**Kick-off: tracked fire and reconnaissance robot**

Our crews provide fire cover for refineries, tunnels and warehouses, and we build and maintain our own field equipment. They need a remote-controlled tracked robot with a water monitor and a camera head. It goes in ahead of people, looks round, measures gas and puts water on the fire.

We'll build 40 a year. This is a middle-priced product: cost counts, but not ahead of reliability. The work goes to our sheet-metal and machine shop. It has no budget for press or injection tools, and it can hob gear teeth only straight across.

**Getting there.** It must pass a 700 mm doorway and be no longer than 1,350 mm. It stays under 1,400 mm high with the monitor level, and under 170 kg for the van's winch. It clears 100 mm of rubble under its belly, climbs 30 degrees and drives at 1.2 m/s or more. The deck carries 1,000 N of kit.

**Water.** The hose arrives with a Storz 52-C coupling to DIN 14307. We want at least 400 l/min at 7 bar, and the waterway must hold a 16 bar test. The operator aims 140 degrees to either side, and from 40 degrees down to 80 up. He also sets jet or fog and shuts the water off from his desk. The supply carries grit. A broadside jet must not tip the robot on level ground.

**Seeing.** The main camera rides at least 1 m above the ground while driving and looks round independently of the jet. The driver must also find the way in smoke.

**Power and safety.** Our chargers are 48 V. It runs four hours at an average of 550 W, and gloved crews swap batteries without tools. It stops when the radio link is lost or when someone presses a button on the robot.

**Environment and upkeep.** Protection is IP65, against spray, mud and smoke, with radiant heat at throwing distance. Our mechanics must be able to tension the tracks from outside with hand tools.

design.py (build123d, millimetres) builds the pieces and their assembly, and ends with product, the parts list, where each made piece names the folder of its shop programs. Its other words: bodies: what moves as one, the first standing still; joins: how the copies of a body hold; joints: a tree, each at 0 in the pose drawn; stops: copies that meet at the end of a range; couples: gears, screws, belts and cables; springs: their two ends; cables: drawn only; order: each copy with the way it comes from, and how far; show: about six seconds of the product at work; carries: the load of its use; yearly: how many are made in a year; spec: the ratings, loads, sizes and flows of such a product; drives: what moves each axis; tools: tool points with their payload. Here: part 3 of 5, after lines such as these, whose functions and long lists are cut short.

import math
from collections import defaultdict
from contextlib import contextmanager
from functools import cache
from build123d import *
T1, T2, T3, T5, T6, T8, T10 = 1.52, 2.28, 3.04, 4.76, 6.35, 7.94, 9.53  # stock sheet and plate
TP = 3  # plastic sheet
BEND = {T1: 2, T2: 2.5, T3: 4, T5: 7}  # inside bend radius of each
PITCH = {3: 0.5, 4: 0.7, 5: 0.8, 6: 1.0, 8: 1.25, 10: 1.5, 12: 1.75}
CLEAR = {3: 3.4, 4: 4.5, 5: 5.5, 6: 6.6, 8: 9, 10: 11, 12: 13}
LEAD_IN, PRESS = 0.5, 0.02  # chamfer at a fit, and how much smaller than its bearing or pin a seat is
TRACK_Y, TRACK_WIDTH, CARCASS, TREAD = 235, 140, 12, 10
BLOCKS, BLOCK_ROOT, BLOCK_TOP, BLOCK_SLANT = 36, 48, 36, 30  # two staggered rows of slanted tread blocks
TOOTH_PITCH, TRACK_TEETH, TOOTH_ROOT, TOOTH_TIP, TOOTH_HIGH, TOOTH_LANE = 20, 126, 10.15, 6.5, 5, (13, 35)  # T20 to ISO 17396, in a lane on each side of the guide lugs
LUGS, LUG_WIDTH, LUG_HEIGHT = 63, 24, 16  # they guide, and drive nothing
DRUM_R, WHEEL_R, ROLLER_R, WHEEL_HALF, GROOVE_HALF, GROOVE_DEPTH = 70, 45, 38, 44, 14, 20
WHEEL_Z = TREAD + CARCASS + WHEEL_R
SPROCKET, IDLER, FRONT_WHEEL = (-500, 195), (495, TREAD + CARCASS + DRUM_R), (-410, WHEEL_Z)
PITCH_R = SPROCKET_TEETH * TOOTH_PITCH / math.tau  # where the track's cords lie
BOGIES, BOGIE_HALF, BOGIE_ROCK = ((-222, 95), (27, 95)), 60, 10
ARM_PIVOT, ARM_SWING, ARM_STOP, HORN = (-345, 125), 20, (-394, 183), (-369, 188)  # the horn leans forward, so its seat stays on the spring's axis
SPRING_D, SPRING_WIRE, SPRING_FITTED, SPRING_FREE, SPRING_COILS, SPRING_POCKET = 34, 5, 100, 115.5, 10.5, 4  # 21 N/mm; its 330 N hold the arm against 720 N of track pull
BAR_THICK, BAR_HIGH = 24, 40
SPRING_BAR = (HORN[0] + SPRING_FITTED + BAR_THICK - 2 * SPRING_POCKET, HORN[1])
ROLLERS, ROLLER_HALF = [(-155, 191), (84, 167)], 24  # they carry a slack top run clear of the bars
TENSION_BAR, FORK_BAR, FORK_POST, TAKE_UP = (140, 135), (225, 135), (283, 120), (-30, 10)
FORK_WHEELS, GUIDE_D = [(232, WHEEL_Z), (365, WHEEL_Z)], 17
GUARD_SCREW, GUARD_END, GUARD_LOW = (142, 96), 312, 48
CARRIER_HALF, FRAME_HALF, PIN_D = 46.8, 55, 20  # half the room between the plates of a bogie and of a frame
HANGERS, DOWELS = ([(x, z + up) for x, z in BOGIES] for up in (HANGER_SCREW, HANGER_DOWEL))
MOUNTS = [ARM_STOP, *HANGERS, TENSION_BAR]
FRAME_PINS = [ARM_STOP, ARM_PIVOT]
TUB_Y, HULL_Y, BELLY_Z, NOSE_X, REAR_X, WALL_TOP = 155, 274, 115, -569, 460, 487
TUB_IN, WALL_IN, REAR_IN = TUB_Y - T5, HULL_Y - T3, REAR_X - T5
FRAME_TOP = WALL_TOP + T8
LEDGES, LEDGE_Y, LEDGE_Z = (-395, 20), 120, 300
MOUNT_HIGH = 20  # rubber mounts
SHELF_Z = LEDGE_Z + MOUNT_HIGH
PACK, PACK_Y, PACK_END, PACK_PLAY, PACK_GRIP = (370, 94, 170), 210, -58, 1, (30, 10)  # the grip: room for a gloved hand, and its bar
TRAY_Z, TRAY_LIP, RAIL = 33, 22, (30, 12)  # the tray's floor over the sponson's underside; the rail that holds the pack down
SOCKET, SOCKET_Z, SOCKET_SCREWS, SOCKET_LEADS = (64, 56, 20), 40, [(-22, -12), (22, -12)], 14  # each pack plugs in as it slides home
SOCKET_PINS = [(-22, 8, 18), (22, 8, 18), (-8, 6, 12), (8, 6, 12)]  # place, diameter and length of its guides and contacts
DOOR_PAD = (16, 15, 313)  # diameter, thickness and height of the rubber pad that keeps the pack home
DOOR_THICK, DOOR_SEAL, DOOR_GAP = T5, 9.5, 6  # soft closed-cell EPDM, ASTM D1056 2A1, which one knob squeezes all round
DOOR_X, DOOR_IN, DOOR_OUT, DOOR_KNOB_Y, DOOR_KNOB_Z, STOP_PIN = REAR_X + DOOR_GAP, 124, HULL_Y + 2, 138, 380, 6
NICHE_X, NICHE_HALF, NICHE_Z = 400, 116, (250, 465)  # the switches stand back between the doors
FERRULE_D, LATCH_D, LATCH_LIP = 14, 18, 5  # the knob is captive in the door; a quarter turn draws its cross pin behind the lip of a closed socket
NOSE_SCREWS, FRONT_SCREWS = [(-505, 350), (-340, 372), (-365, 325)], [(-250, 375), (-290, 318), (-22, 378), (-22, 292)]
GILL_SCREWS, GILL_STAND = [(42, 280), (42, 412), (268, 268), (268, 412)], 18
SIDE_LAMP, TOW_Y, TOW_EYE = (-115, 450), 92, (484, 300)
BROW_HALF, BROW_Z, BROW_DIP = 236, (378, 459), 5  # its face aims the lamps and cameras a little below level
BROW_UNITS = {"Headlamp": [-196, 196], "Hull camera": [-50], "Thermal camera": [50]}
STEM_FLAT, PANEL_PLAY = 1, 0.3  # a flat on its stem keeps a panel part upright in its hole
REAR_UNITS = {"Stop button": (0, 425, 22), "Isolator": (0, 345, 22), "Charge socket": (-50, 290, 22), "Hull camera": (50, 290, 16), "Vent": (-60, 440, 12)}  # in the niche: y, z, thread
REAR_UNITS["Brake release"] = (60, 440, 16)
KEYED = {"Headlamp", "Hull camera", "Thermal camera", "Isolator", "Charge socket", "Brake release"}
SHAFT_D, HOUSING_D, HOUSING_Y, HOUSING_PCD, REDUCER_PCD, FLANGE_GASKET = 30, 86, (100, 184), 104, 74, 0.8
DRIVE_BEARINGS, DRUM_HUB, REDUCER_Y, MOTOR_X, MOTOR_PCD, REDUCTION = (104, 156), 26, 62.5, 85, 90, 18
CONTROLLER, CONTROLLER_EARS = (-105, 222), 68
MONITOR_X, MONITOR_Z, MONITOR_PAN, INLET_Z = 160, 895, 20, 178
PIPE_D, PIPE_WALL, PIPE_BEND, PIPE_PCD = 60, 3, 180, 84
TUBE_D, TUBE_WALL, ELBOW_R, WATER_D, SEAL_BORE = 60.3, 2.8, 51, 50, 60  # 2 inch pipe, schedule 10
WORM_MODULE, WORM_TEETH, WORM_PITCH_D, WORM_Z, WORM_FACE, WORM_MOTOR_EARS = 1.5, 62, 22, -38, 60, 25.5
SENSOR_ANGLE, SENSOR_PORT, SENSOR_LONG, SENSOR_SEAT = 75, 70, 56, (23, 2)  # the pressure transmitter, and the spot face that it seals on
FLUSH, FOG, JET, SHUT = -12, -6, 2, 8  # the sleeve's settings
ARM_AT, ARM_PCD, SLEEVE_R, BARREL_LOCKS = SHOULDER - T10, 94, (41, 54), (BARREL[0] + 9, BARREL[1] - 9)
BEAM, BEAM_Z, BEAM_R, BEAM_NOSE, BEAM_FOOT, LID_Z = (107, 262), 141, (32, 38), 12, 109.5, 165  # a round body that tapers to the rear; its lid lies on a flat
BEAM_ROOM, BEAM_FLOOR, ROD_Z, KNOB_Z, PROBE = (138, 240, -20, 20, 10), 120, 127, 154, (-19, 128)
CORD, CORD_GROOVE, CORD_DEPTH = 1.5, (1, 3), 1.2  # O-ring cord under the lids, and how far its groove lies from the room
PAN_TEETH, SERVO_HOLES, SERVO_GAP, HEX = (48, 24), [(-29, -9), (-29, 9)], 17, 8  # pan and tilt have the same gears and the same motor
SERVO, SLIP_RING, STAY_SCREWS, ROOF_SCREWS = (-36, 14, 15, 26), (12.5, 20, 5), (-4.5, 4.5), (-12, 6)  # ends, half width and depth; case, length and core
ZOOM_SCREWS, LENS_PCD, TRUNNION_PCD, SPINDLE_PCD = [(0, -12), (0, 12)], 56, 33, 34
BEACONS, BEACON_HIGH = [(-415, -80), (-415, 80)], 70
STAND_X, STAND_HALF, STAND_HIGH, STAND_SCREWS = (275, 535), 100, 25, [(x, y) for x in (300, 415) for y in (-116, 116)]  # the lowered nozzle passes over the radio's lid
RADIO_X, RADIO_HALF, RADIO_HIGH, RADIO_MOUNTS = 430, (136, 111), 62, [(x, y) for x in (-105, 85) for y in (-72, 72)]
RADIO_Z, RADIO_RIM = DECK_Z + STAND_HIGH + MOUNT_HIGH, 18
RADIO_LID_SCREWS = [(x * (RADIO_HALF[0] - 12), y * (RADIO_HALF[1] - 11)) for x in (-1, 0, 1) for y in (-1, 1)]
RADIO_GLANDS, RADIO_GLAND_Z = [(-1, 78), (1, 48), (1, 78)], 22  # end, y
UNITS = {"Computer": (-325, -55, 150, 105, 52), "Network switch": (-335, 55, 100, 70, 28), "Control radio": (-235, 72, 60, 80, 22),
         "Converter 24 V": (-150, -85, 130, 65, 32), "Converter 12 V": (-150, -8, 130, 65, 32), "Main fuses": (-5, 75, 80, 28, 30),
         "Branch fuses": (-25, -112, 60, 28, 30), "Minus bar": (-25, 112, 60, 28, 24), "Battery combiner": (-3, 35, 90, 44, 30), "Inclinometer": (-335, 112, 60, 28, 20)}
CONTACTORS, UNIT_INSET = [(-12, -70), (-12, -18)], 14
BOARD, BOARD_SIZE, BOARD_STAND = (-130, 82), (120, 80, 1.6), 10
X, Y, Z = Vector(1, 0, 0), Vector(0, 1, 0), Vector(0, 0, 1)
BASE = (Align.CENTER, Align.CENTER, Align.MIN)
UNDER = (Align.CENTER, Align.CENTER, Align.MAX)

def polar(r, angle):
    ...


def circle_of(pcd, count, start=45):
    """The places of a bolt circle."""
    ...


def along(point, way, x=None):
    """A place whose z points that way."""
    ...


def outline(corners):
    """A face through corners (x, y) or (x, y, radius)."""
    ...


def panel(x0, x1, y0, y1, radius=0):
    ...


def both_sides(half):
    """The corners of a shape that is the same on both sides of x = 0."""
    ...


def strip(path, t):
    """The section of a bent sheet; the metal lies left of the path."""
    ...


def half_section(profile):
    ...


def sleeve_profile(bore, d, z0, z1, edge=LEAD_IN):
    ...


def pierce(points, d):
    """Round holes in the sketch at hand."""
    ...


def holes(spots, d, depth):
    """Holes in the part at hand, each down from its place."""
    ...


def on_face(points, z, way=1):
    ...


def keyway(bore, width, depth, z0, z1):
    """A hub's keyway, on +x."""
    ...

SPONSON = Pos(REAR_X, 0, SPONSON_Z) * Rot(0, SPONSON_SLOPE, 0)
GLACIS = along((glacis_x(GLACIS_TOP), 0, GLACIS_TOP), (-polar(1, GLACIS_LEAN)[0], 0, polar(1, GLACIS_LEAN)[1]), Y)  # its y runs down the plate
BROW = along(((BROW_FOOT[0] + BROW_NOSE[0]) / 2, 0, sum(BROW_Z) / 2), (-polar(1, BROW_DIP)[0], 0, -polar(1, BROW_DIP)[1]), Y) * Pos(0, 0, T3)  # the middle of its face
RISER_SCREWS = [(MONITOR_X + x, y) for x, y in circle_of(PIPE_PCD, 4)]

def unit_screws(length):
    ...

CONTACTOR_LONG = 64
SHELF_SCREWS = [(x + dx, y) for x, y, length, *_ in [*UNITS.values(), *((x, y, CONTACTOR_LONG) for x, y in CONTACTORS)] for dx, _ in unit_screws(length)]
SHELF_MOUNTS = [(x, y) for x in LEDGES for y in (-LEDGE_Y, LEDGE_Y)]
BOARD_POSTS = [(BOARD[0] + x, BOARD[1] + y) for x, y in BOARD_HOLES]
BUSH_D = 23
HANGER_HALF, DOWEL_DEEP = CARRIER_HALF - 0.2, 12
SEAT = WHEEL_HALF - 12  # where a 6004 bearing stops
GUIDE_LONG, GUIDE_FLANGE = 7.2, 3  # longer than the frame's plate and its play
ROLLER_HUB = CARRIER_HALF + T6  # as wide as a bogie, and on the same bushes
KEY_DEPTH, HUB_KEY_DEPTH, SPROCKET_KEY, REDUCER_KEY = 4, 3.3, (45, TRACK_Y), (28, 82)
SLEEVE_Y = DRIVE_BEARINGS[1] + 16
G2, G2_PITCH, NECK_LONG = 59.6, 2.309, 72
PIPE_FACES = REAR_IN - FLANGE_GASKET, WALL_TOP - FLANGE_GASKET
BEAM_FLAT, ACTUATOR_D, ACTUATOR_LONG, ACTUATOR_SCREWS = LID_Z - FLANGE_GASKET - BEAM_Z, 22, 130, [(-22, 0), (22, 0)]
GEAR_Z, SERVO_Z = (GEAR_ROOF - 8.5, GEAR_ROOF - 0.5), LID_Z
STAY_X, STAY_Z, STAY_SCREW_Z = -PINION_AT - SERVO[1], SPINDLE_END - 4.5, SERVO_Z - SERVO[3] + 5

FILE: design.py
@cache
def make_radio_stand():
    y, foot = STAND_HALF, STAND_HALF + 27
    with BuildPart() as part:
        extrude(Plane.YZ.offset(STAND_X[0]) * strip([(foot, T2), (y, T2), (y, STAND_HIGH), (-y, STAND_HIGH), (-y, T2), (-foot, T2)], T2), STAND_X[1] - STAND_X[0], dir=X)
        holes(on_face(STAND_SCREWS, T2), CLEAR[6], T2)
        holes(on_face([(RADIO_X + x, y) for x, y in RADIO_MOUNTS], STAND_HIGH), 8.7, T2)  # clinch nuts M6
    return part.part


VIDEO_RADIO = (130, 100, 26)
RADIO_PORTS = [along((end * RADIO_HALF[0], y, RADIO_GLAND_Z), X * end) for end, y in RADIO_GLANDS]


@cache
def make_radio_box():
    """A folded tray that shields the sealed radio; it drains at its corners."""
    (long, wide), bend = RADIO_HALF, BEND[T1] + T1
    with BuildPart() as part:
        extrude(Plane.YZ * strip(both_sides([(wide - RADIO_RIM, RADIO_HIGH), (wide, RADIO_HIGH), (wide, 0)])[::-1], T1), long - bend, dir=X, both=True)
        extrude(Plane.XZ * strip(both_sides([(long, RADIO_HIGH), (long, 0)])[::-1], T1), wide - bend, dir=Y, both=True)
        holes(on_face(RADIO_LID_SCREWS, RADIO_HIGH), 5.4, T1)  # clinch nuts M4
        holes(on_face(RADIO_MOUNTS, T1), CLEAR[6], T1)
        holes(on_face(unit_screws(VIDEO_RADIO[0]), T1), CLEAR[4], T1)
        holes(RADIO_PORTS, 12 + PANEL_PLAY, T1)
    return part.part


@cache
def make_radio_lid():
    """A radome of PTFE, which bears 260 C; the video radio sends through it."""
    with BuildPart() as part:
        with BuildSketch():
            RectangleRounded(2 * RADIO_HALF[0] + 6, 2 * RADIO_HALF[1] + 6, 8)
            pierce(RADIO_LID_SCREWS, CLEAR[4])
        extrude(amount=TP)
    return part.part


# ---------------------------------------------------------------- bought parts, modelled simply
def turned_part(*profiles):
    with BuildPart() as part:
        for profile in profiles:
            revolve(half_section(profile))
    return part.part


def shank(d, length):
    return [(0, -length), (d / 2, -length, 0.12 * d if d < 5 else 0.6), (d / 2, 0)]


def socket_head(profile, top, across, depth):
    with BuildPart() as part:
        revolve(half_section(profile))
        with BuildSketch(Plane.XY.offset(top)):
            RegularPolygon(across / 2, 6, major_radius=False)
        extrude(amount=-depth, mode=Mode.SUBTRACT)
    return part.part


@cache
def make_cap_screw(d, length):
    r, key = {3: (2.75, 2.5), 4: (3.5, 3), 5: (4.25, 4), 6: (5, 5), 8: (6.5, 6), 10: (8, 8)}[d]
    return socket_head([*shank(d, length), (r, 0), (r, d, 0.1 * d), (0, d)], d, key, 0.55 * d)


@cache
def make_button_screw(d, length):
    r, key = {3: (2.85, 2), 4: (3.8, 2.5), 5: (4.75, 3), 6: (5.25, 4), 8: (7, 5), 10: (8.75, 6)}[d]
    return socket_head([*shank(d, length), (r, 0), (r, 0.08 * d), (0.88 * r, 0.22 * d), (0.43 * r + 0.3, 0.55 * d), (0, 0.55 * d)], 0.55 * d, key, 0.35 * d)


@cache
def make_countersunk_screw(d, length):
    return socket_head([*shank(d, length)[:2], (d / 2, -0.62 * d), (1.12 * d, 0), (0, 0)], 0, 4, 0.44 * d)


@cache
def make_set_screw(d, length):
    return socket_head([*shank(d, length), (0, 0)], 0, d / 2, d / 2)


@cache
def make_tension_screw():
    with BuildPart() as part:
        revolve(half_section([*shank(12, 110), (0, 0)]))
        with BuildSketch():
            RegularPolygon(9, 6, major_radius=False)
        extrude(amount=7.5)
    return part.part


@cache
def make_collar_nut():
    with BuildPart() as part:
        with BuildSketch():
            RegularPolygon(9, 6, major_radius=False)
        extrude(amount=10.8)
        Cylinder(8.4, 14.4, align=BASE)
        Hole(6)
    return part.part


@cache
def make_jam_nut():
    with BuildPart() as part:
        with BuildSketch():
            RegularPolygon(9, 6, major_radius=False)
            pierce([(0, 0)], 12)
        extrude(amount=6)
    return part.part


SEAL_WASHERS = {3: (3.6, 7.5, 1), 4: (4.5, 7, 1), 6: (6.7, 10, 1), 10: (10.7, 16, 1.5)}  # bonded seals: bore, outside, thickness
PIVOT_WASHER = (10.5, 30, 2.5)


@cache
def make_tube(bore, d, length):
    """Washers, sleeves, standoffs and, with no bore, pins and discs."""
    return turned_part([(bore / 2, 0), (d / 2, 0), (d / 2, length), (bore / 2, length)])


@cache
def make_clinch_nut(d):
    neck, body, high = {4: (2.7, 3.95, 2), 5: (3.2, 4.35, 2), 6: (4.35, 5.5, 4)}[d]
    return turned_part([(d / 2, -0.9), (neck, -0.9), (neck, 0), (body, 0), (body, high), (d / 2, high)])


@cache
def make_bearing_ring(bore, d, wide, outer):
    split = (bore + 0.32 * (d - bore)) / 2
    if not outer:
        return turned_part([(bore / 2, 0, 0.3), (split, 0), (split, wide), (bore / 2, wide, 0.3)])
    land = d / 2 - 0.16 * (d - bore)
    return turned_part([(split + 0.1, 0.3), (land, 0.3), (land, 0), (d / 2, 0, 0.3), (d / 2, wide, 0.3), (land, wide), (land, wide - 0.3), (split + 0.1, wide - 0.3)])


@cache
def make_lip_seal(bore, d, wide):
    r, k = bore / 2, min(1, (d - bore) / 7)
    return turned_part([(d / 2, 0, 0.3), (d / 2, wide, 0.3), (r, wide), (r, wide - 1), (r + k, wide / 2), (r, 1), (r + 1.5 * k, 1), (r + 2 * k, wide - 2), (d / 2 - 1.2 * k, wide - 2), (d / 2 - 1.2 * k, 0)])


@cache
def make_o_ring(bore, cord):
    with BuildPart() as part:
        Torus((bore + cord) / 2, cord / 2)
    return part.part


@cache
def make_cord_ring(room):
    """An O-ring as it lies in the groove round a room; the rim is on z = 0."""
    path = room(sum(CORD_GROOVE) / 2).outer_wire().moved(Pos(0, 0, -CORD_DEPTH / 2))
    with BuildPart() as part:
        with BuildSketch(Plane(path @ 0, z_dir=path % 0)):
            Circle(CORD / 2)
        sweep(path=path)
    return part.part


@cache
def make_cable_bush():
    with BuildPart() as part:
        revolve(half_section([(0, -8), (6.2, -8, 0.8), (6.2, 0), (0, 0)]))
        holes(on_face([(-2, 0), (2, 0)], 0), 2.5, 8)
    return part.part


@cache
def make_circlip(groove, wide, thick):
    """Its gap is on +x."""
    with BuildPart() as part:
        with BuildSketch():
            with Locations((-0.26 * wide, 0)):
                Circle(groove / 2 + wide)
            pierce([(0, 0)], groove)
            add(panel(0, groove, -groove / 20, groove / 20), mode=Mode.SUBTRACT)
        extrude(amount=thick)
    return part.part


@cache
def make_guide_ring():
    with BuildPart() as part:
        with BuildSketch():
            Circle(SEAL_BORE / 2 - 0.02)
            pierce([(0, 0)], SEAL_BORE - 3)
            add(panel(0, SEAL_BORE, -1, 1), mode=Mode.SUBTRACT)
        extrude(amount=9.5)
    return part.part


@cache
def make_key(wide, high, length):
    """It lies along z, its underside on x = 0."""
    with BuildPart() as part:
        with BuildSketch(Plane.YZ):
            SlotOverall(length, wide, rotation=90)
        extrude(amount=high)
    return part.part


@cache
def make_bush():
    return turned_part([(10.03, -5.5), (BUSH_D / 2, -5.5, 0.3), (BUSH_D / 2, 0), (15, 0), (15, 1.5), (10.03, 1.5)])


@cache
def make_gland(d, bore):
    with BuildPart() as part:
        revolve(half_section([(0, -8), (d / 2, -8, 0.5), (d / 2, 5.5), (d / 2 + 2.4, 5.5), (d / 2 + 2.4, d + 9, 2), (0, d + 9)]))
        with BuildSketch():
            RegularPolygon(d / 2 + 1.5, 6, major_radius=False)
        extrude(amount=3.5)
        Hole(bore / 2)
    return part.part


@cache
def make_grommet(bore, hole, wall):
    r, rim = hole / 2, hole / 2 + 1.5
    return turned_part([(bore / 2, -1.5, 0.5), (rim, -1.5, 1), (rim, 0), (r, 0), (r, wall), (rim, wall), (rim, wall + 1.5, 1), (bore / 2, wall + 1.5, 0.5)])


@cache
def make_slip_ring_case():
    d, long, core = SLIP_RING
    return turned_part([(core / 2 + 0.1, 0), (d / 2, 0), (d / 2, long, 0.3), (0, long), (0, long - 2), (4.1, long - 2), (4.1, 2), (core / 2 + 0.1, 2)])


@cache
def make_slip_ring_core():
    _, long, core = SLIP_RING
    return turned_part([*shank(core, 7)[:2], (core / 2, 2.1), (4, 2.1), (4, long - 2.1), (0, long - 2.1)])


def track_line():
    """The wheels that the track bends round, each with the angles at which it comes on and goes off."""
    wheels = [(Vector(*IDLER), DRUM_R), (Vector(*SPROCKET), DRUM_R), (Vector(*FRONT_WHEEL), WHEEL_R)]
    off = [math.atan2((b - a).Y, (b - a).X) - math.acos((r - q) / (b - a).length) for (a, r), (b, q) in zip(wheels, wheels[1:] + wheels[:1])]
    return [(centre, r, off[k - 1], off[k - 1] + (off[k] - off[k - 1]) % math.tau) for k, (centre, r) in enumerate(wheels)]


def on_wheel(centre, r, angle):
    return centre + Vector(math.cos(angle), math.sin(angle)) * r


def track_face(out):
    line, edges = track_line(), []
    for (centre, r, on, off), (following, q, _, _) in zip(line, line[1:] + line[:1]):
        edges += [Edge.make_three_point_arc(*(on_wheel(centre, r + out, a) for a in (on, (on + off) / 2, off))), Edge.make_line(on_wheel(centre, r + out, off), on_wheel(following, q + out, off))]
    return Face(Wire(edges))


@cache
def make_track():
    """Teeth, lugs and blocks are spaced along the cords, whose length doesn't change as the track bends."""
    line, cord = track_line(), PITCH_R - DRUM_R
    spans = [((r + cord) * (off - on), (on_wheel(b, q, off) - on_wheel(a, r, off)).length) for (a, r, on, off), (b, q, _, _) in zip(line, line[1:] + line[:1])]
    length = sum(map(sum, spans))
    first = sum(spans[0]) + (math.pi - line[1][2] % math.tau) * PITCH_R  # a tooth lies at the sprocket's nose

    def at(s, out):
        s %= length
        for (centre, r, on, off), (arc, straight) in zip(line, spans):
            if s <= arc + straight + 1e-9:
                return on_wheel(centre, r + out, on + min(s, arc) / (r + cord)) + Vector(-math.sin(off), math.cos(off)) * max(s - arc, 0)
            s -= arc + straight

    stations = lambda count, shift=0: [first + (k + shift) * length / count for k in range(count)]
    section = lambda s, root, tip, base, top: Face(Wire.make_polygon([at(s - root / 2, base), at(s + root / 2, base), at(s + tip / 2, top), at(s - tip / 2, top)]))
    lean = math.tan(math.radians(BLOCK_SLANT))

    def block(s, side):
        """From the track's middle to one edge. It stands proud, and is trimmed to the tread's height."""
        inner, outer, taper = 3, TRACK_WIDTH / 2 - 0.5, (BLOCK_ROOT - BLOCK_TOP) / TREAD
        bent = abs((at(s - BLOCK_ROOT, 0) - at(s + BLOCK_ROOT + outer * lean, 0)).length - 2 * BLOCK_ROOT - outer * lean) > 1e-6
        cuts = (inner, (inner + outer) / 2, outer) if bent else (inner, outer)
        return Solid.make_loft([Pos(0, 0, side * z) * section(s + z * lean, BLOCK_ROOT + 4 * taper, BLOCK_TOP - 6 * taper, CARCASS - 4, CARCASS + TREAD + 6).outer_wire() for z in cuts], ruled=True)

    flank = (TOOTH_ROOT - TOOTH_TIP) / TOOTH_HIGH
    gaps = [section(s, TOOTH_PITCH - TOOTH_TIP + flank, TOOTH_PITCH - TOOTH_ROOT, -1, TOOTH_HIGH + 0.3) for s in stations(TRACK_TEETH, 0.5)]
    with BuildPart() as part:
        extrude(track_face(CARCASS) - track_face(0), TRACK_WIDTH / 2, dir=Z, both=True)
        add([block(s, side) for side in (-1, 1) for s in stations(BLOCKS, side / 4)])
        extrude(track_face(CARCASS + TREAD), TRACK_WIDTH, dir=Z, both=True, mode=Mode.INTERSECT)
        extrude([Pos(0, 0, z) * gap for gap in gaps for z in (TOOTH_LANE[0], -TOOTH_LANE[1])], TOOTH_LANE[1] - TOOTH_LANE[0], dir=Z, mode=Mode.SUBTRACT)
        extrude([section(s, 23, 14, 3, -LUG_HEIGHT) for s in stations(LUGS)], LUG_WIDTH / 2, dir=Z, both=True)
    return part.part


MOTOR_SCREWS = circle_of(MOTOR_PCD, 4)
REDUCER_INPUT = along((MOTOR_X, 0, REDUCER_Y), X)


@cache
def make_reducer_case():
    with BuildPart() as part:
        with BuildSketch(Plane.XY.offset(25)):
            RectangleRounded(90, 90, 18)
        extrude(amount=HOUSING_Y[0] - 25)
        with Locations(REDUCER_INPUT):
            Cylinder(33, 50, align=UNDER)
        extrude(REDUCER_INPUT * panel(-40, 40, -40, 40, 6), 16, dir=-X)
        revolve(half_section(sleeve_profile(53, 61.9, HOUSING_Y[0] - 1, DRIVE_BEARINGS[0], 0.3)))
        holes([Pos(0, 0, HOUSING_Y[0] - 3)], 40.2, 69)
        holes([Pos(0, 0, HOUSING_Y[0])], 32, 4)
        holes([REDUCER_INPUT * Pos(0, 0, -7)], 30.2, MOTOR_X - 17)
        holes([REDUCER_INPUT], 26, 8)
        holes([REDUCER_INPUT], 70, 4)
        holes(on_face(circle_of(REDUCER_PCD, 4), HOUSING_Y[0]), 6, 19)
        holes([REDUCER_INPUT * Pos(*spot) for spot in MOTOR_SCREWS], 5, 16)
    return part.part


@cache
def make_reducer_output():
    with BuildPart() as part:
        revolve(half_section(sleeve_profile(25, 40, 28.1, 96.9)))
        keyway(25, 8, HUB_KEY_DEPTH, 28, 100)
    return part.part


@cache
def make_reducer_input():
    with BuildPart() as part:
        revolve(half_section([(0, -64.9), (15, -64.9), (15, -7.1), (9.5, -7.1), (9.5, -34), (0, -34)]))
        keyway(19, 6, 2.8, -34, -4)
    return part.part


@cache
def make_motor_stator():
    with BuildPart() as part:
        extrude(panel(-40, 40, -40, 40, 6), 10, dir=Z)
        revolve(half_section([(0, -3), (34.95, -3), (34.95, 10), (39, 10), (39, 169, 2), (0, 169)]))
        revolve(half_section([(0, -3), (9.6, -3), (9.6, 13.8), (23.3, 13.8), (23.3, 159.2), (6.1, 159.2), (6.1, 169), (0, 169)]), mode=Mode.SUBTRACT)
        holes(on_face(MOTOR_SCREWS, 10), CLEAR[5], 10)
    return part.part


@cache
def make_motor_rotor():
    with BuildPart() as part:
        revolve(half_section([*shank(19, 32)[:2], (9.5, 14), (23, 14), (23, 159), (6, 159), (6, 225), (0, 225)]))
        extrude(Pos(0, 0, -30) * panel(0, 12, -3, 3), 24, dir=Z)
    return part.part


BRAKE_LEVER = (74, 0, 199)


@cache
def make_motor_brake():
    """Its hand release lever stands toward +x."""
    x, _, z = BRAKE_LEVER
    with BuildPart() as part:
        revolve(half_section(sleeve_profile(12.2, 76, 169, 207, 1)))
        extrude(Pos(0, 0, z - 4) * panel(30, x + 6, -6, 6, 3), 4, dir=Z)
    return part.part


@cache
def make_motor_encoder():
    return turned_part([(6.1, 207), (28, 207), (28, 231, 2), (0, 231), (0, 226), (6.1, 226)])


@cache
def make_motor_controller():
    with BuildPart() as part:
        extrude(panel(-CONTROLLER_EARS - 8, CONTROLLER_EARS + 8, -45, 45, 4), 6, dir=Z)
        extrude(panel(-58, 58, -45, 45, 4), 34, dir=Z)
        holes(on_face([(-CONTROLLER_EARS, 0), (CONTROLLER_EARS, 0)], 6), CLEAR[5], 6)
    return part.part


@cache
def make_unit(length, wide, high):
    """A cased unit with two M4 threads underneath and a row of sockets on top."""
    with BuildPart() as part:
        extrude(panel(-length / 2, length / 2, -wide / 2, wide / 2, 4), high - 4, dir=Z)
        extrude(panel(6 - length / 2, length / 2 - 6, -8, 8, 2), high, dir=Z)
        holes(on_face(unit_screws(length), 0, -1), 4, 8)
    return part.part


@cache
def make_contactor():
    with BuildPart() as part:
        extrude(panel(-CONTACTOR_LONG / 2, CONTACTOR_LONG / 2, -16, 16, 6), 10, dir=Z)
        Cylinder(24, 52, align=BASE)
        with Locations((0, -12), (0, 12)):
            Cylinder(4, 64, align=BASE)
        holes(on_face(unit_screws(CONTACTOR_LONG), 0, -1), 4, 8)
    return part.part

@cache
def make_battery():
    length, wide, high = PACK
    with BuildPart() as part:
        extrude(Plane.YZ * panel(-wide / 2, wide / 2, 0, high, 6), length, dir=-X)
        chamfer(part.edges().group_by(Axis.X)[0], 4)
        extrude(Plane.XZ * (panel(-1, sum(PACK_GRIP), 20, 150) - panel(-2, PACK_GRIP[0], 30, 140)), 10, dir=Y, both=True)  # its grip
        for y, d, long in SOCKET_PINS:
            holes([along((-length, y, SOCKET_Z), -X)], d + 0.2, long + 1)
    return part.part


@cache
def make_battery_socket():
    wide, high, deep = SOCKET
    with BuildPart() as part:
        extrude(panel(-wide / 2, wide / 2, -high / 2, high / 2, 4), deep, dir=Z)
        for x, d, long in SOCKET_PINS:
            add(Pos(x, 0, deep) * Solid.revolve(half_section([(0, 0), (d / 2, 0), (d / 2, long, d / 3), (0, long)]), 360, Axis.Z))
        holes(on_face(SOCKET_SCREWS, 0, -1), 4, 9)
    return part.part


LATCH_PIN_Z = -DOOR_THICK - DOOR_GAP - LATCH_LIP - 1.25  # from the door's outer face


@cache
def make_knob_ferrule():
    r = FERRULE_D / 2 + 0.03
    return turned_part([(3.1, -DOOR_THICK), (r, -DOOR_THICK, 0.3), (r, 0), (9, 0), (9, 9.5, 1), (3.1, 9.5), (3.1, 5.1), (4.7, 5.1), (4.7, 2), (3.1, 2)])


@cache
def make_latch_socket():
    """Its mouth is on z = 0, the slot along x; ramps behind the lip draw the door onto its seal."""
    r, floor = LATCH_D / 2 + 0.03, -LATCH_LIP - 5
    with BuildPart() as part:
        revolve(half_section([(4.5, 0), (r, 0, 0.3), (r, -T5), (10.5, -T5), (10.5, floor - 2, 1), (0, floor - 2), (0, floor), (7.8, floor), (7.8, -LATCH_LIP), (4.5, -LATCH_LIP)]))
        extrude(panel(-7.7, 7.7, -1.7, 1.7, 1), LATCH_LIP, dir=-Z, mode=Mode.SUBTRACT)
        extrude(Plane.YZ * outline(both_sides([(5.2, -LATCH_LIP), (1.7, -1)])), 6.6, dir=X, both=True, mode=Mode.SUBTRACT)
    return part.part


@cache
def make_door_knob():
    with BuildPart() as part:
        revolve(half_section([*shank(6, 2.5 - LATCH_PIN_Z)[:2], (3, 2), (4.5, 2), (4.5, 5), (3, 5), (3, 12), (0, 12)]))
        with Locations(along((0, 0, LATCH_PIN_Z), Y)):
            Cylinder(1.25, 12)
        extrude(Pos(0, 0, 10) * outline([(*polar(21 if k % 2 else 11, 36 * k), 3) for k in range(10)]), 11, dir=Z)
    return part.part


@cache
def make_door_pad():
    d, thick, _ = DOOR_PAD
    return turned_part([(0, -thick), (0.42 * d, -thick), (d / 2, 0), (0, 0)])


@cache
def make_rubber_mount():
    return turned_part([*shank(6, 10), (11, 0), (11, MOUNT_HIGH), (3, MOUNT_HIGH), (3, MOUNT_HIGH - 9), (0, MOUNT_HIGH - 9)])


STEM = 14
PANEL_PARTS = {  # thread, and the outline above the panel
    "Headlamp": (16, [(22, 0), (22, 6), (36, 16), (36, 34, 2), (31, 34), (31, 32), (0, 35)]),
    "Hull camera": (16, [(19, 0), (19, 30, 2), (12, 30), (10, 26), (0, 27)]),
    "Thermal camera": (16, [(23, 0), (23, 38, 2), (14, 38), (12, 33), (0, 33)]),
    "Stop button": (22, [(15, 0), (15, 14), (9, 14), (9, 20), (20, 20), (20, 28), (14, 33), (0, 34)]),
    "Charge socket": (22, [(17, 0), (17, 4), (14, 4), (14, 20, 2), (0, 20)]),
    "Brake release": (16, [(12, 0), (12, 8), (5, 8), (5, 16), (17, 20), (17, 28, 3), (0, 28)]),
    "Pressure transmitter": (12, [(8, 0), (8, 2), (11, 2), (11, 44, 1), (6, 44), (5, SENSOR_LONG), (0, SENSOR_LONG)]),
    "Vent": (12, [(9, 0), (9, 7, 1.5), (0, 7)]),
    "Antenna": (12, [(14, 0), (14, 12), (11, 18), (10, 66, 3), (0, 66)]),
    "Beacon base": (16, [(42, 0), (42, BEACON_HIGH, 1), (0, BEACON_HIGH)]),
    "Temperature probe": (8, [(6.5, 0), (6.5, 6), (4, 6), (4, 100), (6, 100), (6, 112), (4, 112), (4, 126), (6.5, 126), (6.5, 143, 2), (0, 143)]),
}


def stem_flat(d):
    """On the stem of the part at hand, toward +x."""
    extrude(panel(d / 2 - STEM_FLAT, d, -d, d), STEM, dir=-Z, mode=Mode.SUBTRACT)


@cache
def make_panel_part(name):
    d, body = PANEL_PARTS[name]
    with BuildPart() as part:
        revolve(half_section([*shank(d, STEM), *body]))
        if name in KEYED:
            stem_flat(d)
    return part.part


@cache
def make_panel_nut(d):
    with BuildPart() as part:
        with BuildSketch():
            RegularPolygon((d + 5) / 2, 6, major_radius=False)
            pierce([(0, 0)], d)
        extrude(amount=5)
    return part.part


@cache
def make_beacon_lens():
    return turned_part([(r, BEACON_HIGH + z) for r, z in ((0, 0), (41, 0), (40, 20), (36, 26), (0, 28))])


@cache
def make_isolator():
    with BuildPart() as part:
        revolve(half_section([*shank(22, STEM), (26, 0), (26, 10, 2), (0, 10)]))
        extrude(panel(-6, 6, -24, 24, 5), 28, dir=Z)
        stem_flat(22)
    return part.part


@cache
def make_side_lamp():
    with BuildPart() as part:
        revolve(half_section([*shank(12, STEM), (0, 0)]))
        stem_flat(12)
        loft([Pos(0, 0, z) * panel(-a, a, -b, b, b - 2) for z, a, b in ((0, 38, 24), (9, 38, 24), (15, 30, 17))], ruled=True)
    return part.part


@cache
def make_storz_coupling():
    """DIN 14307, size 52-C: 98 across, 66 between the lugs, G2 inside."""
    with BuildPart() as part:
        revolve(half_section([(G2 / 2, 0, 1), (38, 0, 1), (38, 20), (49, 26), (49, 40, 2), (43, 40), (43, 32), (32, 32), (32, 40), (23, 40), (23, 22), (G2 / 2, 22)]))
        with PolarLocations(38, 2, 30):
            add(Solid.extrude(Pos(0, 0, 31) * panel(-5, 4, -10, 10, 2), (0, 0, 18)))
        with PolarLocations(38, 6):
            add(Solid.make_box(7, 6, 21, Plane((-1, -3, 2))))
    return part.part


@cache
def make_pressure_gauge():
    with BuildPart() as part:
        with Locations(along((-10, 0, 37), X)):
            Cylinder(28, 22, align=BASE)
        Cylinder(8, 16, align=BASE)
        Cylinder(5, 10, align=UNDER)
    return part.part


@cache
def make_elbow(angle):
    """It starts upward and bends toward +x."""
    with BuildPart() as part:
        with BuildSketch():
            Circle(TUBE_D / 2)
            pierce([(0, 0)], TUBE_D - 2 * TUBE_WALL)
        revolve(axis=Axis((ELBOW_R, 0, 0), Y), revolution_arc=angle)
    return part.part


ANGLE_MOTOR, FLAT_MOTOR = along((0, 0, 28), Y), Pos(-38, -30, 0)  # where the motor's own axis lies: upright beside the pan swivel, and on top of the elevation swivel
ANGLE_MOTOR_LONG = 95


def gearmotor_mount():
    """On the case at hand: flange, pilot and the room for its output."""
    extrude(panel(-WORM_MOTOR_EARS - 6, WORM_MOTOR_EARS + 6, -7, 7, 6), 4, dir=Z)
    revolve(half_section([(0, -8), (12.95, -8, 0.3), (12.95, 0), (17, 0), (17, 22), (0, 22)]))
    revolve(half_section([(0, -8), (10, -8), (10, -7), (6, -7), (6, -5.1), (8.1, -5.1), (8.1, 10.1), (0, 10.1)]), mode=Mode.SUBTRACT)
    ears = [(-WORM_MOTOR_EARS, 0), (WORM_MOTOR_EARS, 0)]
    holes(on_face(ears, 4), CLEAR[4], 4)
    holes(on_face(ears, 22), 8, 18)


@cache
def make_pan_motor_case():
    with BuildPart() as part:
        add(ANGLE_MOTOR * turned_part([(0, -ANGLE_MOTOR_LONG), (24, -ANGLE_MOTOR_LONG, 2), (24, -22, 2), (20, -22), (20, 24), (0, 24)]))
        gearmotor_mount()
    return part.part


@cache
def make_pan_motor_encoder():
    with BuildPart() as part:
        add(ANGLE_MOTOR * turned_part([(0, 24), (30, 24), (30, 30, 1.5), (0, 30)]))
    return part.part


@cache
def make_elevation_motor_case():
    with BuildPart() as part:
        with BuildSketch(Plane.XY.offset(4)):
            SlotCenterPoint(FLAT_MOTOR.position / 2, FLAT_MOTOR.position, 38)
        extrude(amount=18)
        add(FLAT_MOTOR * turned_part([(0, 4), (27, 4), (27, 42), (0, 42)]))
        gearmotor_mount()
    return part.part


@cache
def make_elevation_motor_encoder():
    with BuildPart() as part:
        add(FLAT_MOTOR * turned_part([(0, 42), (28, 42), (28, 48, 1.5), (0, 48)]))
    return part.part


@cache
def make_gearmotor_output():
    with BuildPart() as part:
        revolve(half_section([(0, -5), (8, -5), (8, 10), (0, 10)]))
        with BuildSketch(Plane.XY.offset(-5)):
            Circle(5.02)
            add(panel(4.02, 6, -6, 6), mode=Mode.SUBTRACT)
        extrude(amount=12, mode=Mode.SUBTRACT)
    return part.part


KNOB_UP, ACTUATOR_BACK, ACTUATOR_SEAT = KNOB_Z - ROD_Z, 22, 6
ACTUATOR_EARS = [(x, y + BEAM_Z - ROD_Z) for x, y in ACTUATOR_SCREWS]


@cache
def make_actuator_case():
    """The motor lies in line with the screw; the cap holds the hand drive's gears."""
    with BuildPart() as part:
        loft([Pos(0, y, z) * Face(Wire.make_circle(r)) for y, z, r in ((BEAM_Z - ROD_Z, 0, BEAM_R[0] - 1), (BEAM_Z - ROD_Z + 1, ACTUATOR_SEAT, BEAM_R[0] - 3), (KNOB_UP, ACTUATOR_BACK, 13))], ruled=True)
        Cylinder(ACTUATOR_D / 2, ACTUATOR_LONG, align=UNDER)
        holes([along((0, 0, -ACTUATOR_LONG), -Z)], 12.1, 60)
        holes([Pos(0, KNOB_UP, ACTUATOR_BACK)], 8.1, 20)
        holes([Pos(0, KNOB_UP, ACTUATOR_BACK - 15.9)], 12.2, 4.2)
        holes(on_face(ACTUATOR_EARS, ACTUATOR_BACK), CLEAR[4], ACTUATOR_BACK)
        holes(on_face(ACTUATOR_EARS, ACTUATOR_BACK), 8, ACTUATOR_BACK - ACTUATOR_SEAT)
    return part.part


@cache
def make_actuator_rod():
    end = BEAM[0] - ARM_AT
    return turned_part([(3, end), (6, end, 0.5), (6, FLUSH + 60 - ACTUATOR_LONG), (0, FLUSH + 60 - ACTUATOR_LONG), (0, end + 14), (3, end + 14)])


@cache
def make_actuator_shaft():
    with BuildPart() as part:
        revolve(half_section([(0, -20), (6, -20), (6, -16), (4, -16), (4, 20.5, LEAD_IN), (0, 20.5)]))
        extrude(Pos(0, 0, 0.5) * panel(3, 5, -4, 4), 20, dir=Z, mode=Mode.SUBTRACT)
    return part.part


SERVO_SIDE = [along((SERVO[1], y, STAY_SCREW_Z - SERVO_Z), X) for y in STAY_SCREWS]
SERVO_BACK = [along((x, -SERVO[2], -SERVO[3] / 2), -Y) for x in ROOF_SCREWS]


@cache
def make_servo_case():
    with BuildPart() as part:
        extrude(panel(*SERVO[:2], -SERVO[2], SERVO[2], 4), SERVO[3], dir=-Z)
        holes([Pos(0, 0, -2)], 12.1, 10.1)
        holes([Pos()], 9.6, 2)
        holes(on_face(SERVO_HOLES, 0), CLEAR[3], SERVO[3])
        holes(SERVO_SIDE + SERVO_BACK, 3, 6)
    return part.part


@cache
def make_servo_output():
    with BuildPart() as part:
        revolve(half_section([(0, -12), (6, -12), (6, -2.1), (0, -2.1)]))
        with BuildSketch(Plane.XY.offset(-3)):
            RegularPolygon(HEX / 2 - 0.05, 6, major_radius=False)
        extrude(amount=SERVO_GAP + 2.5)
    return part.part


@cache
def make_zoom_camera():
    with BuildPart() as part:
        extrude(panel(-19, 19, -20, 20, 3), 56, dir=Z)
        revolve(half_section([(0, 56), (16, 56), (16, 89, 1), (13, 89), (12, 86), (0, 88)]))
        holes(on_face(ZOOM_SCREWS, 0, -1), 4, 8)
    return part.part


# ---------------------------------------------------------------- where each copy goes, in the order of assembly
places, bodies, steps = defaultdict(list), defaultdict(list, hull=[]), [[]]
joins, joints, couples, stops, springs, drives, wheels, cables = [], [], [], [], [], [], [], []
SIDES = {"left": -1, "right": 1}


def xyz(vector):
    return [round(v, 4) for v in Vector(vector)]


def point(place, *at):
    return (place * Pos(*at)).position


def heading(place, way=Z):
    return point(place, *way) - place.position


def copy_of(piece, place, body="hull"):
    places[piece].append(place)
    bodies[body].append(f"{piece}-{len(places[piece])}")
    return bodies[body][-1]


def put(names, way=None, travel=40, **how):
    steps[-1].append({"put": names, **({} if way is None else {"from": xyz(way), "travel": travel}), **how})
    return names


def fit(piece, place, body="hull", way=None, travel=40, **how):
    """Puts one copy in, from the way given."""
    return put([copy_of(piece, place, body)], way, travel, **how)[0]


def fit_each(piece, spots, body="hull", travel=40, sense=1):
    """Puts copies in, each along its own axis."""
    ways = defaultdict(list)
    names = [copy_of(piece, spot, body) for spot in spots]
    for name, spot in zip(names, spots):
        ways[tuple(xyz(heading(spot) * sense))].append(name)
    for way, batch in ways.items():
        put(batch, way, travel)
    return names


def screws(kind, d, length, spots, body="hull", path=None):
    piece = f"{kind} screw M{d}x{length}"
    return put([copy_of(piece, spot, body) for spot in spots], path=path) if path else fit_each(piece, spots, body, length + 2)


def sealed_screws(kind, d, length, spots, body="hull", path=None):
    """Through the skin of the hull or a housing, each on a bonded seal."""
    washers = f"Seal washer M{d}"
    put([copy_of(washers, spot, body) for spot in spots], path=path) if path else fit_each(washers, spots, body, 5)
    return screws(kind, d, length, [spot * Pos(0, 0, SEAL_WASHERS[d][2]) for spot in spots], body, path)


def lock_nuts(d, spots, wall, *moves, pitch=1.5):
    """Behind the wall, on the stems of panel parts."""
    nuts = [copy_of(f"Panel nut M{d}x{pitch}", spot * Rot(180, 0, 0) * Pos(0, 0, wall)) for spot in spots]
    put(nuts, path=[xyz(heading(spots[0]) * -14), *moves])


def out_of_tub(across, back=0):
    """Off a wall, under a hatch, and up."""
    return [move for move in ([0, across, 0], [back, 0, 0], [0, 0, 400]) if any(move)]


def join(how, one, *others):
    joins.extend([other, one, how] for other in others)


@contextmanager
def group(name, way=None, travel=40, **how):
    steps.append([])
    yield
    inner = steps.pop()
    steps[-1].append({"group": name, "steps": inner})
    put(["@" + name], way, travel, **how)


def hinge(name, on, moves, place, **more):
    joints.append({"name": name, "type": "hinge", "on": on, "moves": moves, "at": xyz(place.position), "axis": xyz(heading(place)), **more})


def bearing(name, place, inner, outer, way, travel=40, seat=None, shaft=None):
    rings = put([copy_of(name + " inner ring", place, inner), copy_of(name + " outer ring", place, outer)], way, travel)
    joins.extend([ring, other, "press"] for ring, other in zip(rings, (shaft, seat)) if other)
    return rings


def upright(x, y, z):
    """The place of a plate that is drawn in side view."""
    return along((x, y, z), -Y, X)


def on_wall(spots, y, way):
    return [along((x, y, z), Y * way, X) for x, z in spots]


def on_rear(spots, x=REAR_X, way=1):
    return [along((x, y, z), X * way, Y) for y, z in spots]


# Every screw that a tool sets takes threadlocker; where its hole leads into the hull or a housing, it takes thread sealant instead.
# The hull: fillet welds (TIG), tight all round, coated afterwards
belly = fit("Belly", Pos())
tub_sides = {side: fit("Tub side", upright(0, s * (TUB_Y - T5 / 2), 0), way=Y * s) for side, s in SIDES.items()}
join("weld", belly, *tub_sides.values())
sponsons, channels = {}, []
SOCKETS = {side: SPONSON * along((PACK_END - PACK[0] - SOCKET[2], s * PACK_Y, TRAY_Z + SOCKET_Z), X, Y) for side, s in SIDES.items()}
for side, s in SIDES.items():
    for x in LEDGES:
        with group(f"{side} ledge at {x}", -Y * s):
            ledge = fit("Ledge", Pos(x, s * TUB_IN, LEDGE_Z) * Rot(0, 0, 90 - 90 * s))
            join("press", ledge, *fit_each("Clinch nut M6", on_face([(x, s * LEDGE_Y)], LEDGE_Z - T5, -1), travel=10))
        join("weld", tub_sides[side], ledge)
    join("weld", tub_sides[side], *put([copy_of("Mount pad", upright(x, s * (TUB_IN - T6 / 2), z)) for x, z in MOUNTS], -Y * s))
    with group(side + " bay", Y * s):
        sponsons[side] = fit(side.capitalize() + " sponson", Pos())
        join("press", sponsons[side], *fit_each("Clinch nut M5", on_wall(NOSE_SCREWS + FRONT_SCREWS, s * WALL_IN, -s), travel=10))
        join("press", sponsons[side], *fit_each("Panel standoff", on_wall(GILL_SCREWS, s * WALL_IN, s), travel=22, sense=-1))
        bracket = fit("Socket bracket", SOCKETS[side] * Pos(0, 0, -T5), way=heading(SPONSON), travel=300)
        join("weld", sponsons[side], bracket, fit("Backing plate", upright(0, s * (WALL_IN - T10 / 2), 0), way=Z, travel=300))
        channels += [fit(name, SPONSON * Pos(0, s * PACK_Y, 0), way=heading(SPONSON, X), travel=20) for name in ("Battery tray", "Battery rail")]  # welded round a gauge of the pack's size
        join("weld", bracket, *channels[-2:])
    join("weld", tub_sides[side], sponsons[side])
walls = [*tub_sides.values(), *sponsons.values()]
rear_plate = fit("Rear plate", on_rear([(0, 0)], REAR_IN)[0], way=X)
join("weld", rear_plate, belly, *walls, *channels)
with group("niche", path=[[-10, 0, 0], [0, 0, 300]]):
    niche = fit("Niche", Pos())
    cheeks = [fit("Niche cheek", upright(0, s * (NICHE_HALF + T3 / 2), 0), way=Y * s) for s in SIDES.values()]
    join("weld", niche, *cheeks)
join("weld", rear_plate, niche, *cheeks)
for s in SIDES.values():
    join("weld", fit("Tow bracket", upright(0, s * TOW_Y, 0), way=X, travel=60), rear_plate, niche)
glacis = fit("Glacis", GLACIS, way=heading(GLACIS))
join("weld", glacis, belly, *walls)
with group("brow", -X):
    brow = fit("Brow", Pos())
    cheeks = [fit("Brow cheek", upright(0, s * (BROW_HALF - T3 / 2), 0), way=Y * s) for s in SIDES.values()]
    join("weld", brow, *cheeks)
join("weld", glacis, brow, *cheeks)
deck_frame = fit("Deck frame", Pos(0, 0, WALL_TOP), way=Z)
join("weld", deck_frame, glacis, rear_plate, *walls)
for side, s in SIDES.items():
    join("press", tub_sides[side], *fit_each("Clinch nut M5", on_wall([(CONTROLLER[0] + x, CONTROLLER[1]) for x in (-CONTROLLER_EARS, CONTROLLER_EARS)], s * TUB_Y, s), travel=10))
    join("press", rear_plate, fit("Latch socket", on_rear([(s * DOOR_KNOB_Y, DOOR_KNOB_Z)])[0], path=[[-90, 0, 0], *out_of_tub(-60 * s)]))  # clinched: the plate's metal flows into the socket's undercut

# The feed pipe and the hose inlet
INLET = on_rear([(0, INLET_Z)])[0]
# The flanges are screwed to the hull and tacked to the pipe; it is then taken out, welded, coated and put back
with group("feed pipe", path=[[-12, 0, 0], [0, 0, -4], [-408, 0, 0], [0, 0, 500]]):
    pipe = fit("Feed pipe", Pos())
    for face in on_rear([(0, INLET_Z)], PIPE_FACES[0])[0], Pos(MONITOR_X, 0, PIPE_FACES[1]):
        join("weld", pipe, fit("Pipe flange", face, way=heading(face)))
        fit("Pipe gasket", face * Pos(0, 0, -0.1), way=heading(face))
screws("Countersunk", 6, 20, on_face(RISER_SCREWS, FRAME_TOP))
with group("inlet", X):
    fit("Inlet neck", INLET)
    fit("O-ring 55x3", INLET * Pos(0, 0, -13), way=-X)
screws("Cap", 6, 25, [INLET * Pos(*spot, 10) for spot in circle_of(PIPE_PCD, 4)])
fit("Storz coupling", INLET * Pos(0, 0, NECK_LONG), way=X)


def beside(s, spot, off=0):
    """A place on an axle of one side, off from the track's middle; its z points outward."""
    return along((spot[0], s * (TRACK_Y + off), spot[1]), Y * s, X)


def end_screws(s, spots, off, body, length=20):
    """Screws into axles, pins and bars, from outside if off is positive."""
    return screws("Button", 10, length, [beside(s, spot, off) * Rot(180 * (off < 0), 0, 0) for spot in spots], body)


def fit_wheel(piece, name, side, spot, carrier):
    """A twin wheel on two bearings, with its axle."""
    s = SIDES[side]
    place, out = beside(s, spot), Y * s
    with group(name, out, 100):
        wheel = fit(piece, place, name)
        bearing("Wheel bearing", place * Pos(0, 0, -WHEEL_HALF), carrier, name, -out, 15, wheel)
        fit("Axle", place, carrier, out, 100)
        bearing("Wheel bearing", place * Pos(0, 0, SEAT), carrier, name, out, 20, wheel)
        fit_each("Wheel spacer", [place * Rot(turn, 0, 0) * Pos(0, 0, WHEEL_HALF) for turn in (0, 180)], carrier, 5)
    hinge(name, carrier, name, upright(*place.position))
    wheels.append([name, wheel])


def carrier_plate(piece, s, pivot, end, body):
    """One of the two plates of a bogie or an arm, with its bush."""
    plate = fit(piece, upright(*beside(s, pivot, end * (CARRIER_HALF + T6 / 2)).position), body, Y * s if end > 0 else None)
    join("press", plate, *fit_each("Bush", [beside(s, pivot, end * (CARRIER_HALF + T6)) * Rot(180 * (end < 0), 0, 0)], body, 8))
    return plate


def fit_drive(side, s):
    """Bearing housing, shaft and sprocket."""
    axis, out, body = along((SPROCKET[0], 0, SPROCKET[1]), Y * s, X), Y * s, side + " sprocket"
    with group(side + " drive shaft", out, 110):
        housing = fit("Bearing housing", axis)
        bearing("Drive bearing", axis * Pos(0, 0, DRIVE_BEARINGS[1]), body, "hull", -out, 80, housing)
        shaft = fit("Drive shaft", axis, body, -out, 170)
        bearing("Drive bearing", axis * Pos(0, 0, DRIVE_BEARINGS[0]), body, "hull", -out, 65, housing, shaft)
        join("press", housing, fit("Shaft seal", axis * Pos(0, 0, 176), "hull", out, 90))
        fit("O-ring 30x1.5", axis * Pos(0, 0, SLEEVE_Y + 1), body, out, 95)
        fit("Seal sleeve", axis, body, out, 95)
        fit("Key 8x7x45", axis * Pos(SHAFT_D / 2 - KEY_DEPTH, 0, SPROCKET_KEY[1]), body, X, 10)
        fit("Key 8x7x28", axis * Pos(12.5 - KEY_DEPTH, 0, REDUCER_KEY[1]), body, X, 10)
        fit("Flange gasket", axis * Pos(0, 0, TUB_Y - 0.1), "hull", -out, 100)
    screws("Cap", 8, 16, [axis * Pos(*spot, TUB_IN) * Rot(180, 0, 0) for spot in circle_of(HOUSING_PCD, 6, 30)], path=out_of_tub(-72 * s, 200))
    put([copy_of("Reducer case", axis), copy_of("Reducer output", axis, body), copy_of("Reducer input", axis * REDUCER_INPUT, side + " rotor")], path=out_of_tub(-42 * s, 220))
    sealed_screws("Cap", 6, 100, [axis * Pos(*spot, HOUSING_Y[1]) for spot in circle_of(REDUCER_PCD, 4)])
    middle = axis * Pos(0, 0, TRACK_Y)
    fit("Sprocket drum", middle * Rot(180, 0, 0), body, out, 80)
    teeth = fit("Sprocket drum", middle, body, out, 40)
    fit("End washer", middle * Pos(0, 0, DRUM_HUB), body, out, 25)
    screws("Cap", 10, 25, [middle * Pos(0, 0, DRUM_HUB + 5)], body)
    hinge(side + " track", "hull", body, upright(*middle.position))
    return teeth


def fit_frame(side, s):
    """The track frame with its arm, bogies, rollers and tension fork."""
    out, arm, fork, adjuster = Y * s, side + " arm", side + " fork", side + " adjuster"
    plate_at = lambda off: upright(0, s * (TRACK_Y + off), 0)
    fit_each("Frame spacer", on_wall(MOUNTS, s * TUB_Y, s))
    with group(side + " frame", out, 160):
        inner = fit("Inner frame plate", plate_at(-FRAME_HALF - T6 / 2))
        pins = dict(zip(FRAME_PINS, fit_each("Frame pin", [beside(s, spot) for spot in FRAME_PINS])))
        end_screws(s, [spot for spot in FRAME_PINS if spot not in MOUNTS], -FRAME_HALF - T6, "hull")
        with group(arm, out, 120):
            plate = carrier_plate("Arm plate", s, ARM_PIVOT, -1, arm)
            fit_wheel("Road wheel", side + " wheel 1", side, FRONT_WHEEL, arm)
            fit("Short bar", beside(s, HORN), arm, out)
            carrier_plate("Arm plate", s, ARM_PIVOT, 1, arm)
            for end in -1, 1:
                end_screws(s, [FRONT_WHEEL, HORN], end * (CARRIER_HALF + T6), arm)
        hinge(arm, "hull", arm, along(beside(s, ARM_PIVOT).position, Y), range=[0, ARM_SWING])
        stops.extend({"joint": arm, "at": angle, "between": [plate, pins[ARM_STOP]]} for angle in (0, ARM_SWING))
        seat = Vector(HORN[0] + BAR_THICK / 2 - SPRING_POCKET, s * TRACK_Y, HORN[1])
        springs.append({"copy": fit("Arm spring", along(seat, X), "hull", X, 10), "from": [arm, xyz(seat)], "to": ["hull", xyz(seat + X * SPRING_FITTED)]})
        fit("Long bar", beside(s, SPRING_BAR) * Rot(0, 0, 180), "hull", X, 10)
        end_screws(s, [SPRING_BAR], -FRAME_HALF - T6, "hull")
        for k, pivot in enumerate(BOGIES):
            bogie, axles = f"{side} bogie {k + 1}", [(pivot[0] + end * BOGIE_HALF, WHEEL_Z) for end in (-1, 1)]
            with group(bogie, out, 120):
                plate = carrier_plate("Bogie plate", s, pivot, -1, bogie)
                for n, spot in enumerate(axles):
                    fit_wheel("Road wheel", f"{side} wheel {2 * k + n + 2}", side, spot, bogie)
                carrier_plate("Bogie plate", s, pivot, 1, bogie)
                for end in -1, 1:
                    end_screws(s, axles, end * (CARRIER_HALF + T6), bogie)
                hanger, ends = fit("Bogie hanger", upright(*beside(s, pivot).position), way=Z, travel=60), (0, 180)
                join("press", hanger, *fit_each("Stop pin", [beside(s, DOWELS[k]) * Rot(turn, 0, 0) * Pos(0, 0, FRAME_HALF - DOWEL_DEEP) for turn in ends], travel=14))
                join("glue", hanger, fit("Frame pin", beside(s, pivot), way=out, travel=115))  # in retaining compound
                fit_each("Pivot washer", [beside(s, pivot) * Rot(turn, 0, 0) * Pos(0, 0, FRAME_HALF) for turn in ends], travel=5)
                for end in -1, 1:
                    end_screws(s, [pivot], end * (FRAME_HALF + PIVOT_WASHER[2]), "hull")
            hinge(bogie, "hull", bogie, along(beside(s, pivot).position, Y), range=[-BOGIE_ROCK, BOGIE_ROCK], holds_by="load")
            stops.extend({"joint": bogie, "at": end * BOGIE_ROCK, "between": [plate, hanger]} for end in (-1, 1))
        for k, spot in enumerate(ROLLERS, 1):
            name = f"{side} roller {k}"
            with group(name, Z, 80):
                join("press", fit("Return roller", beside(s, spot), name), *fit_each("Bush", [beside(s, spot) * Rot(turn, 0, 0) * Pos(0, 0, ROLLER_HUB) for turn in (0, 180)], name, 8))
                fit("Frame pin", beside(s, spot), way=out, travel=115)
            hinge(name, "hull", name, upright(*beside(s, spot).position))
        end_screws(s, ROLLERS, -FRAME_HALF - T6, "hull")
        bolt = along((TENSION_BAR[0] - BAR_THICK / 2, s * TRACK_Y, TENSION_BAR[1]), -X)
        with group(fork, out, 120):
            fit("Fork plate", plate_at(-CARRIER_HALF - T8 / 2), fork)
            nut_bar = fit("Short bar", beside(s, FORK_BAR), fork, out)
            fit("Axle", beside(s, FORK_POST), fork, out)
            for n, spot in enumerate(FORK_WHEELS, 6):
                fit_wheel("Road wheel", f"{side} wheel {n}", side, spot, fork)
            fit_wheel("Idler", side + " idler", side, IDLER, fork)
            fit("Fork plate", plate_at(CARRIER_HALF + T8 / 2), fork, out)
            for end in -1, 1:
                end_screws(s, [*FORK_WHEELS, IDLER], end * (CARRIER_HALF + T8), fork)
            with group(adjuster, -X, 40):
                fit("Long bar", beside(s, TENSION_BAR))
                screw = fit("Tension screw", bolt, adjuster, -X, 112)
                collar = bolt * Rot(180, 0, 0) * Pos(0, 0, BAR_THICK - SPRING_POCKET + 0.15)
                fit("Washer M12", collar, adjuster, X, 95)
                fit("Jam nut", collar * Pos(0, 0, 2.5), adjuster, X, 95)  # jammed on each other, the two nuts push the fork and take the spanner
                fit("Collar nut", collar * Pos(0, 0, 8.5), adjuster, X, 95)
        fit("Outer frame plate", plate_at(FRAME_HALF + T6 / 2), way=out)
        end_screws(s, [*FRAME_PINS, *HANGERS, *ROLLERS, SPRING_BAR], FRAME_HALF + T6, "hull")
        guard = fit("Track guard", plate_at(FRAME_HALF + T6 + T3 / 2), way=out)
        end_screws(s, [TENSION_BAR], FRAME_HALF + T6 + T3, "hull", 25)
        screws("Button", 6, 10, [beside(s, GUARD_SCREW, FRAME_HALF + T6 + T3)])
        guide, _ = fit_each("Guide sleeve", [beside(s, spot, -CARRIER_HALF - T8) * Rot(180, 0, 0) for spot in (FORK_BAR, FORK_POST)], fork, 10)
        end_screws(s, [FORK_BAR, FORK_POST], -CARRIER_HALF - T8 - GUIDE_LONG - GUIDE_FLANGE, fork, 30)
        clamps, off = {}, FRAME_HALF + T6 + T3  # they draw the fork onto the outer plate
        for k, spot in enumerate((FORK_BAR, FORK_POST), 1):
            name = f"{side} clamp {k}"
            clamps[name], = end_screws(s, [spot], off, name, 30)
            joints.append({"name": name, "type": "screw", "on": fork, "moves": name, "at": xyz(beside(s, spot, off).position), "axis": xyz(out), "pitch": PITCH[10], "range": [0, 11 * 360], "comes_out": True})
    for spot in MOUNTS:
        sealed_screws("Cap", 10, 50, on_wall([spot], s * (TUB_IN - T6), -s), path=out_of_tub(-65 * s, -100 - spot[0]))
    turn = 360 / PITCH[12]
    hinge(adjuster, "hull", adjuster, bolt, range=[round(end * turn, 1) for end in TAKE_UP], after=dict.fromkeys(clamps, 180))
    clamp = clamps[side + " clamp 1"]
    joints.append({"name": side + " tension", "type": "slide", "on": "hull", "moves": fork, "at": xyz(beside(s, FORK_BAR).position), "axis": xyz(X), "range": list(TAKE_UP), "holds_by": [clamp, guard]})
    couples.append({"follows": side + " tension", "drive": adjuster, "ratio": 1 / turn, "between": [nut_bar, screw]})
    stops.extend({"joint": side + " tension", "at": end, "between": [guide, inner]} for end in TAKE_UP)


for side, s in SIDES.items():
    teeth, first = fit_drive(side, s), len(wheels)
    fit_frame(side, s)
    track = fit("Track", upright(0, s * TRACK_Y, 0), in_place="wound")
    couples.extend({"follows": name, "drive": side + " track", "between": [wheel, teeth], "belt": track} for name, wheel in wheels[first:])
brakes = {}
for k, (side, s) in enumerate(SIDES.items(), 1):
    motor = along((SPROCKET[0], 0, SPROCKET[1]), Y * s, X) * REDUCER_INPUT
    brakes[side] = motor * Rot(0, 0, 90 + 90 * s)
    stator, rotor, *_ = put([copy_of("Motor " + name, brakes[side] if name == "brake" else motor, side + " rotor" if name == "rotor" else "hull") for name in ("stator", "rotor", "brake", "encoder")], path=[[60, 0, 0], [0, 0, 400]])
    screws("Cap", 5, 20, [motor * Pos(*spot, 10) for spot in MOTOR_SCREWS], path=[[270, 0, 0], [0, 0, 400]])
    hinge(side + " rotor", "hull", side + " rotor", motor)
    couples.append({"follows": side + " rotor", "drive": side + " track", "ratio": REDUCTION * s, "between": [f"Reducer input-{k}", f"Reducer output-{k}"], "unit": True})
    drives.append({"joint": side + " track", "by": [stator, rotor], "rated": 62, "peak": 100, "speed": 1000, "brake": True})  # 30 degrees ask 33 N m, and with 100 kg on the deck 55; the brake holds 108
    wall = on_wall([CONTROLLER], s * TUB_IN, -s)[0]
    fit("Motor controller", wall, path=out_of_tub(-60 * s))
    screws("Cap", 5, 16, [wall * Pos(x, 0, 6) for x in (-CONTROLLER_EARS, CONTROLLER_EARS)], path=out_of_tub(-50 * s))

# Electronics, lamps and panel parts
fit_each("Rubber mount", on_face(SHELF_MOUNTS, LEDGE_Z), travel=12)
with group("electronics", Z, 260):
    shelf = fit("Electronics plate", Pos(0, 0, SHELF_Z))
    join("press", shelf, *fit_each("Board standoff", on_face(BOARD_POSTS, SHELF_Z), travel=14, sense=-1))
    put([copy_of(name, Pos(x, y, SHELF_Z + T3)) for name, (x, y, *_) in UNITS.items()], Z)
    fit_each("Contactor", on_face(CONTACTORS, SHELF_Z + T3))
    screws("Button", 4, 10, on_face(SHELF_SCREWS, SHELF_Z, -1))
    fit("Controller board", Pos(*BOARD, SHELF_Z + BOARD_STAND), way=Z)
    screws("Cap", 3, 6, on_face(BOARD_POSTS, SHELF_Z + BOARD_STAND + BOARD_SIZE[2]))
screws("Button", 6, 10, on_face(SHELF_MOUNTS, SHELF_Z + T3))
for name, spots in BROW_UNITS.items():
    fit_each(name, [BROW * Pos(y, 0, 0) for y in spots], travel=20)
    lock_nuts(16, [BROW * Pos(y, 0, 0) for y in spots], T3, [120, 0, 0], [0, 0, 200])
for name, (y, z, d) in REAR_UNITS.items():
    fit_each(name, on_rear([(y, z)], NICHE_X), travel=20)
    lock_nuts(d, on_rear([(y, z)], NICHE_X), T3, [-30, 0, 0], [0, 0, 300])
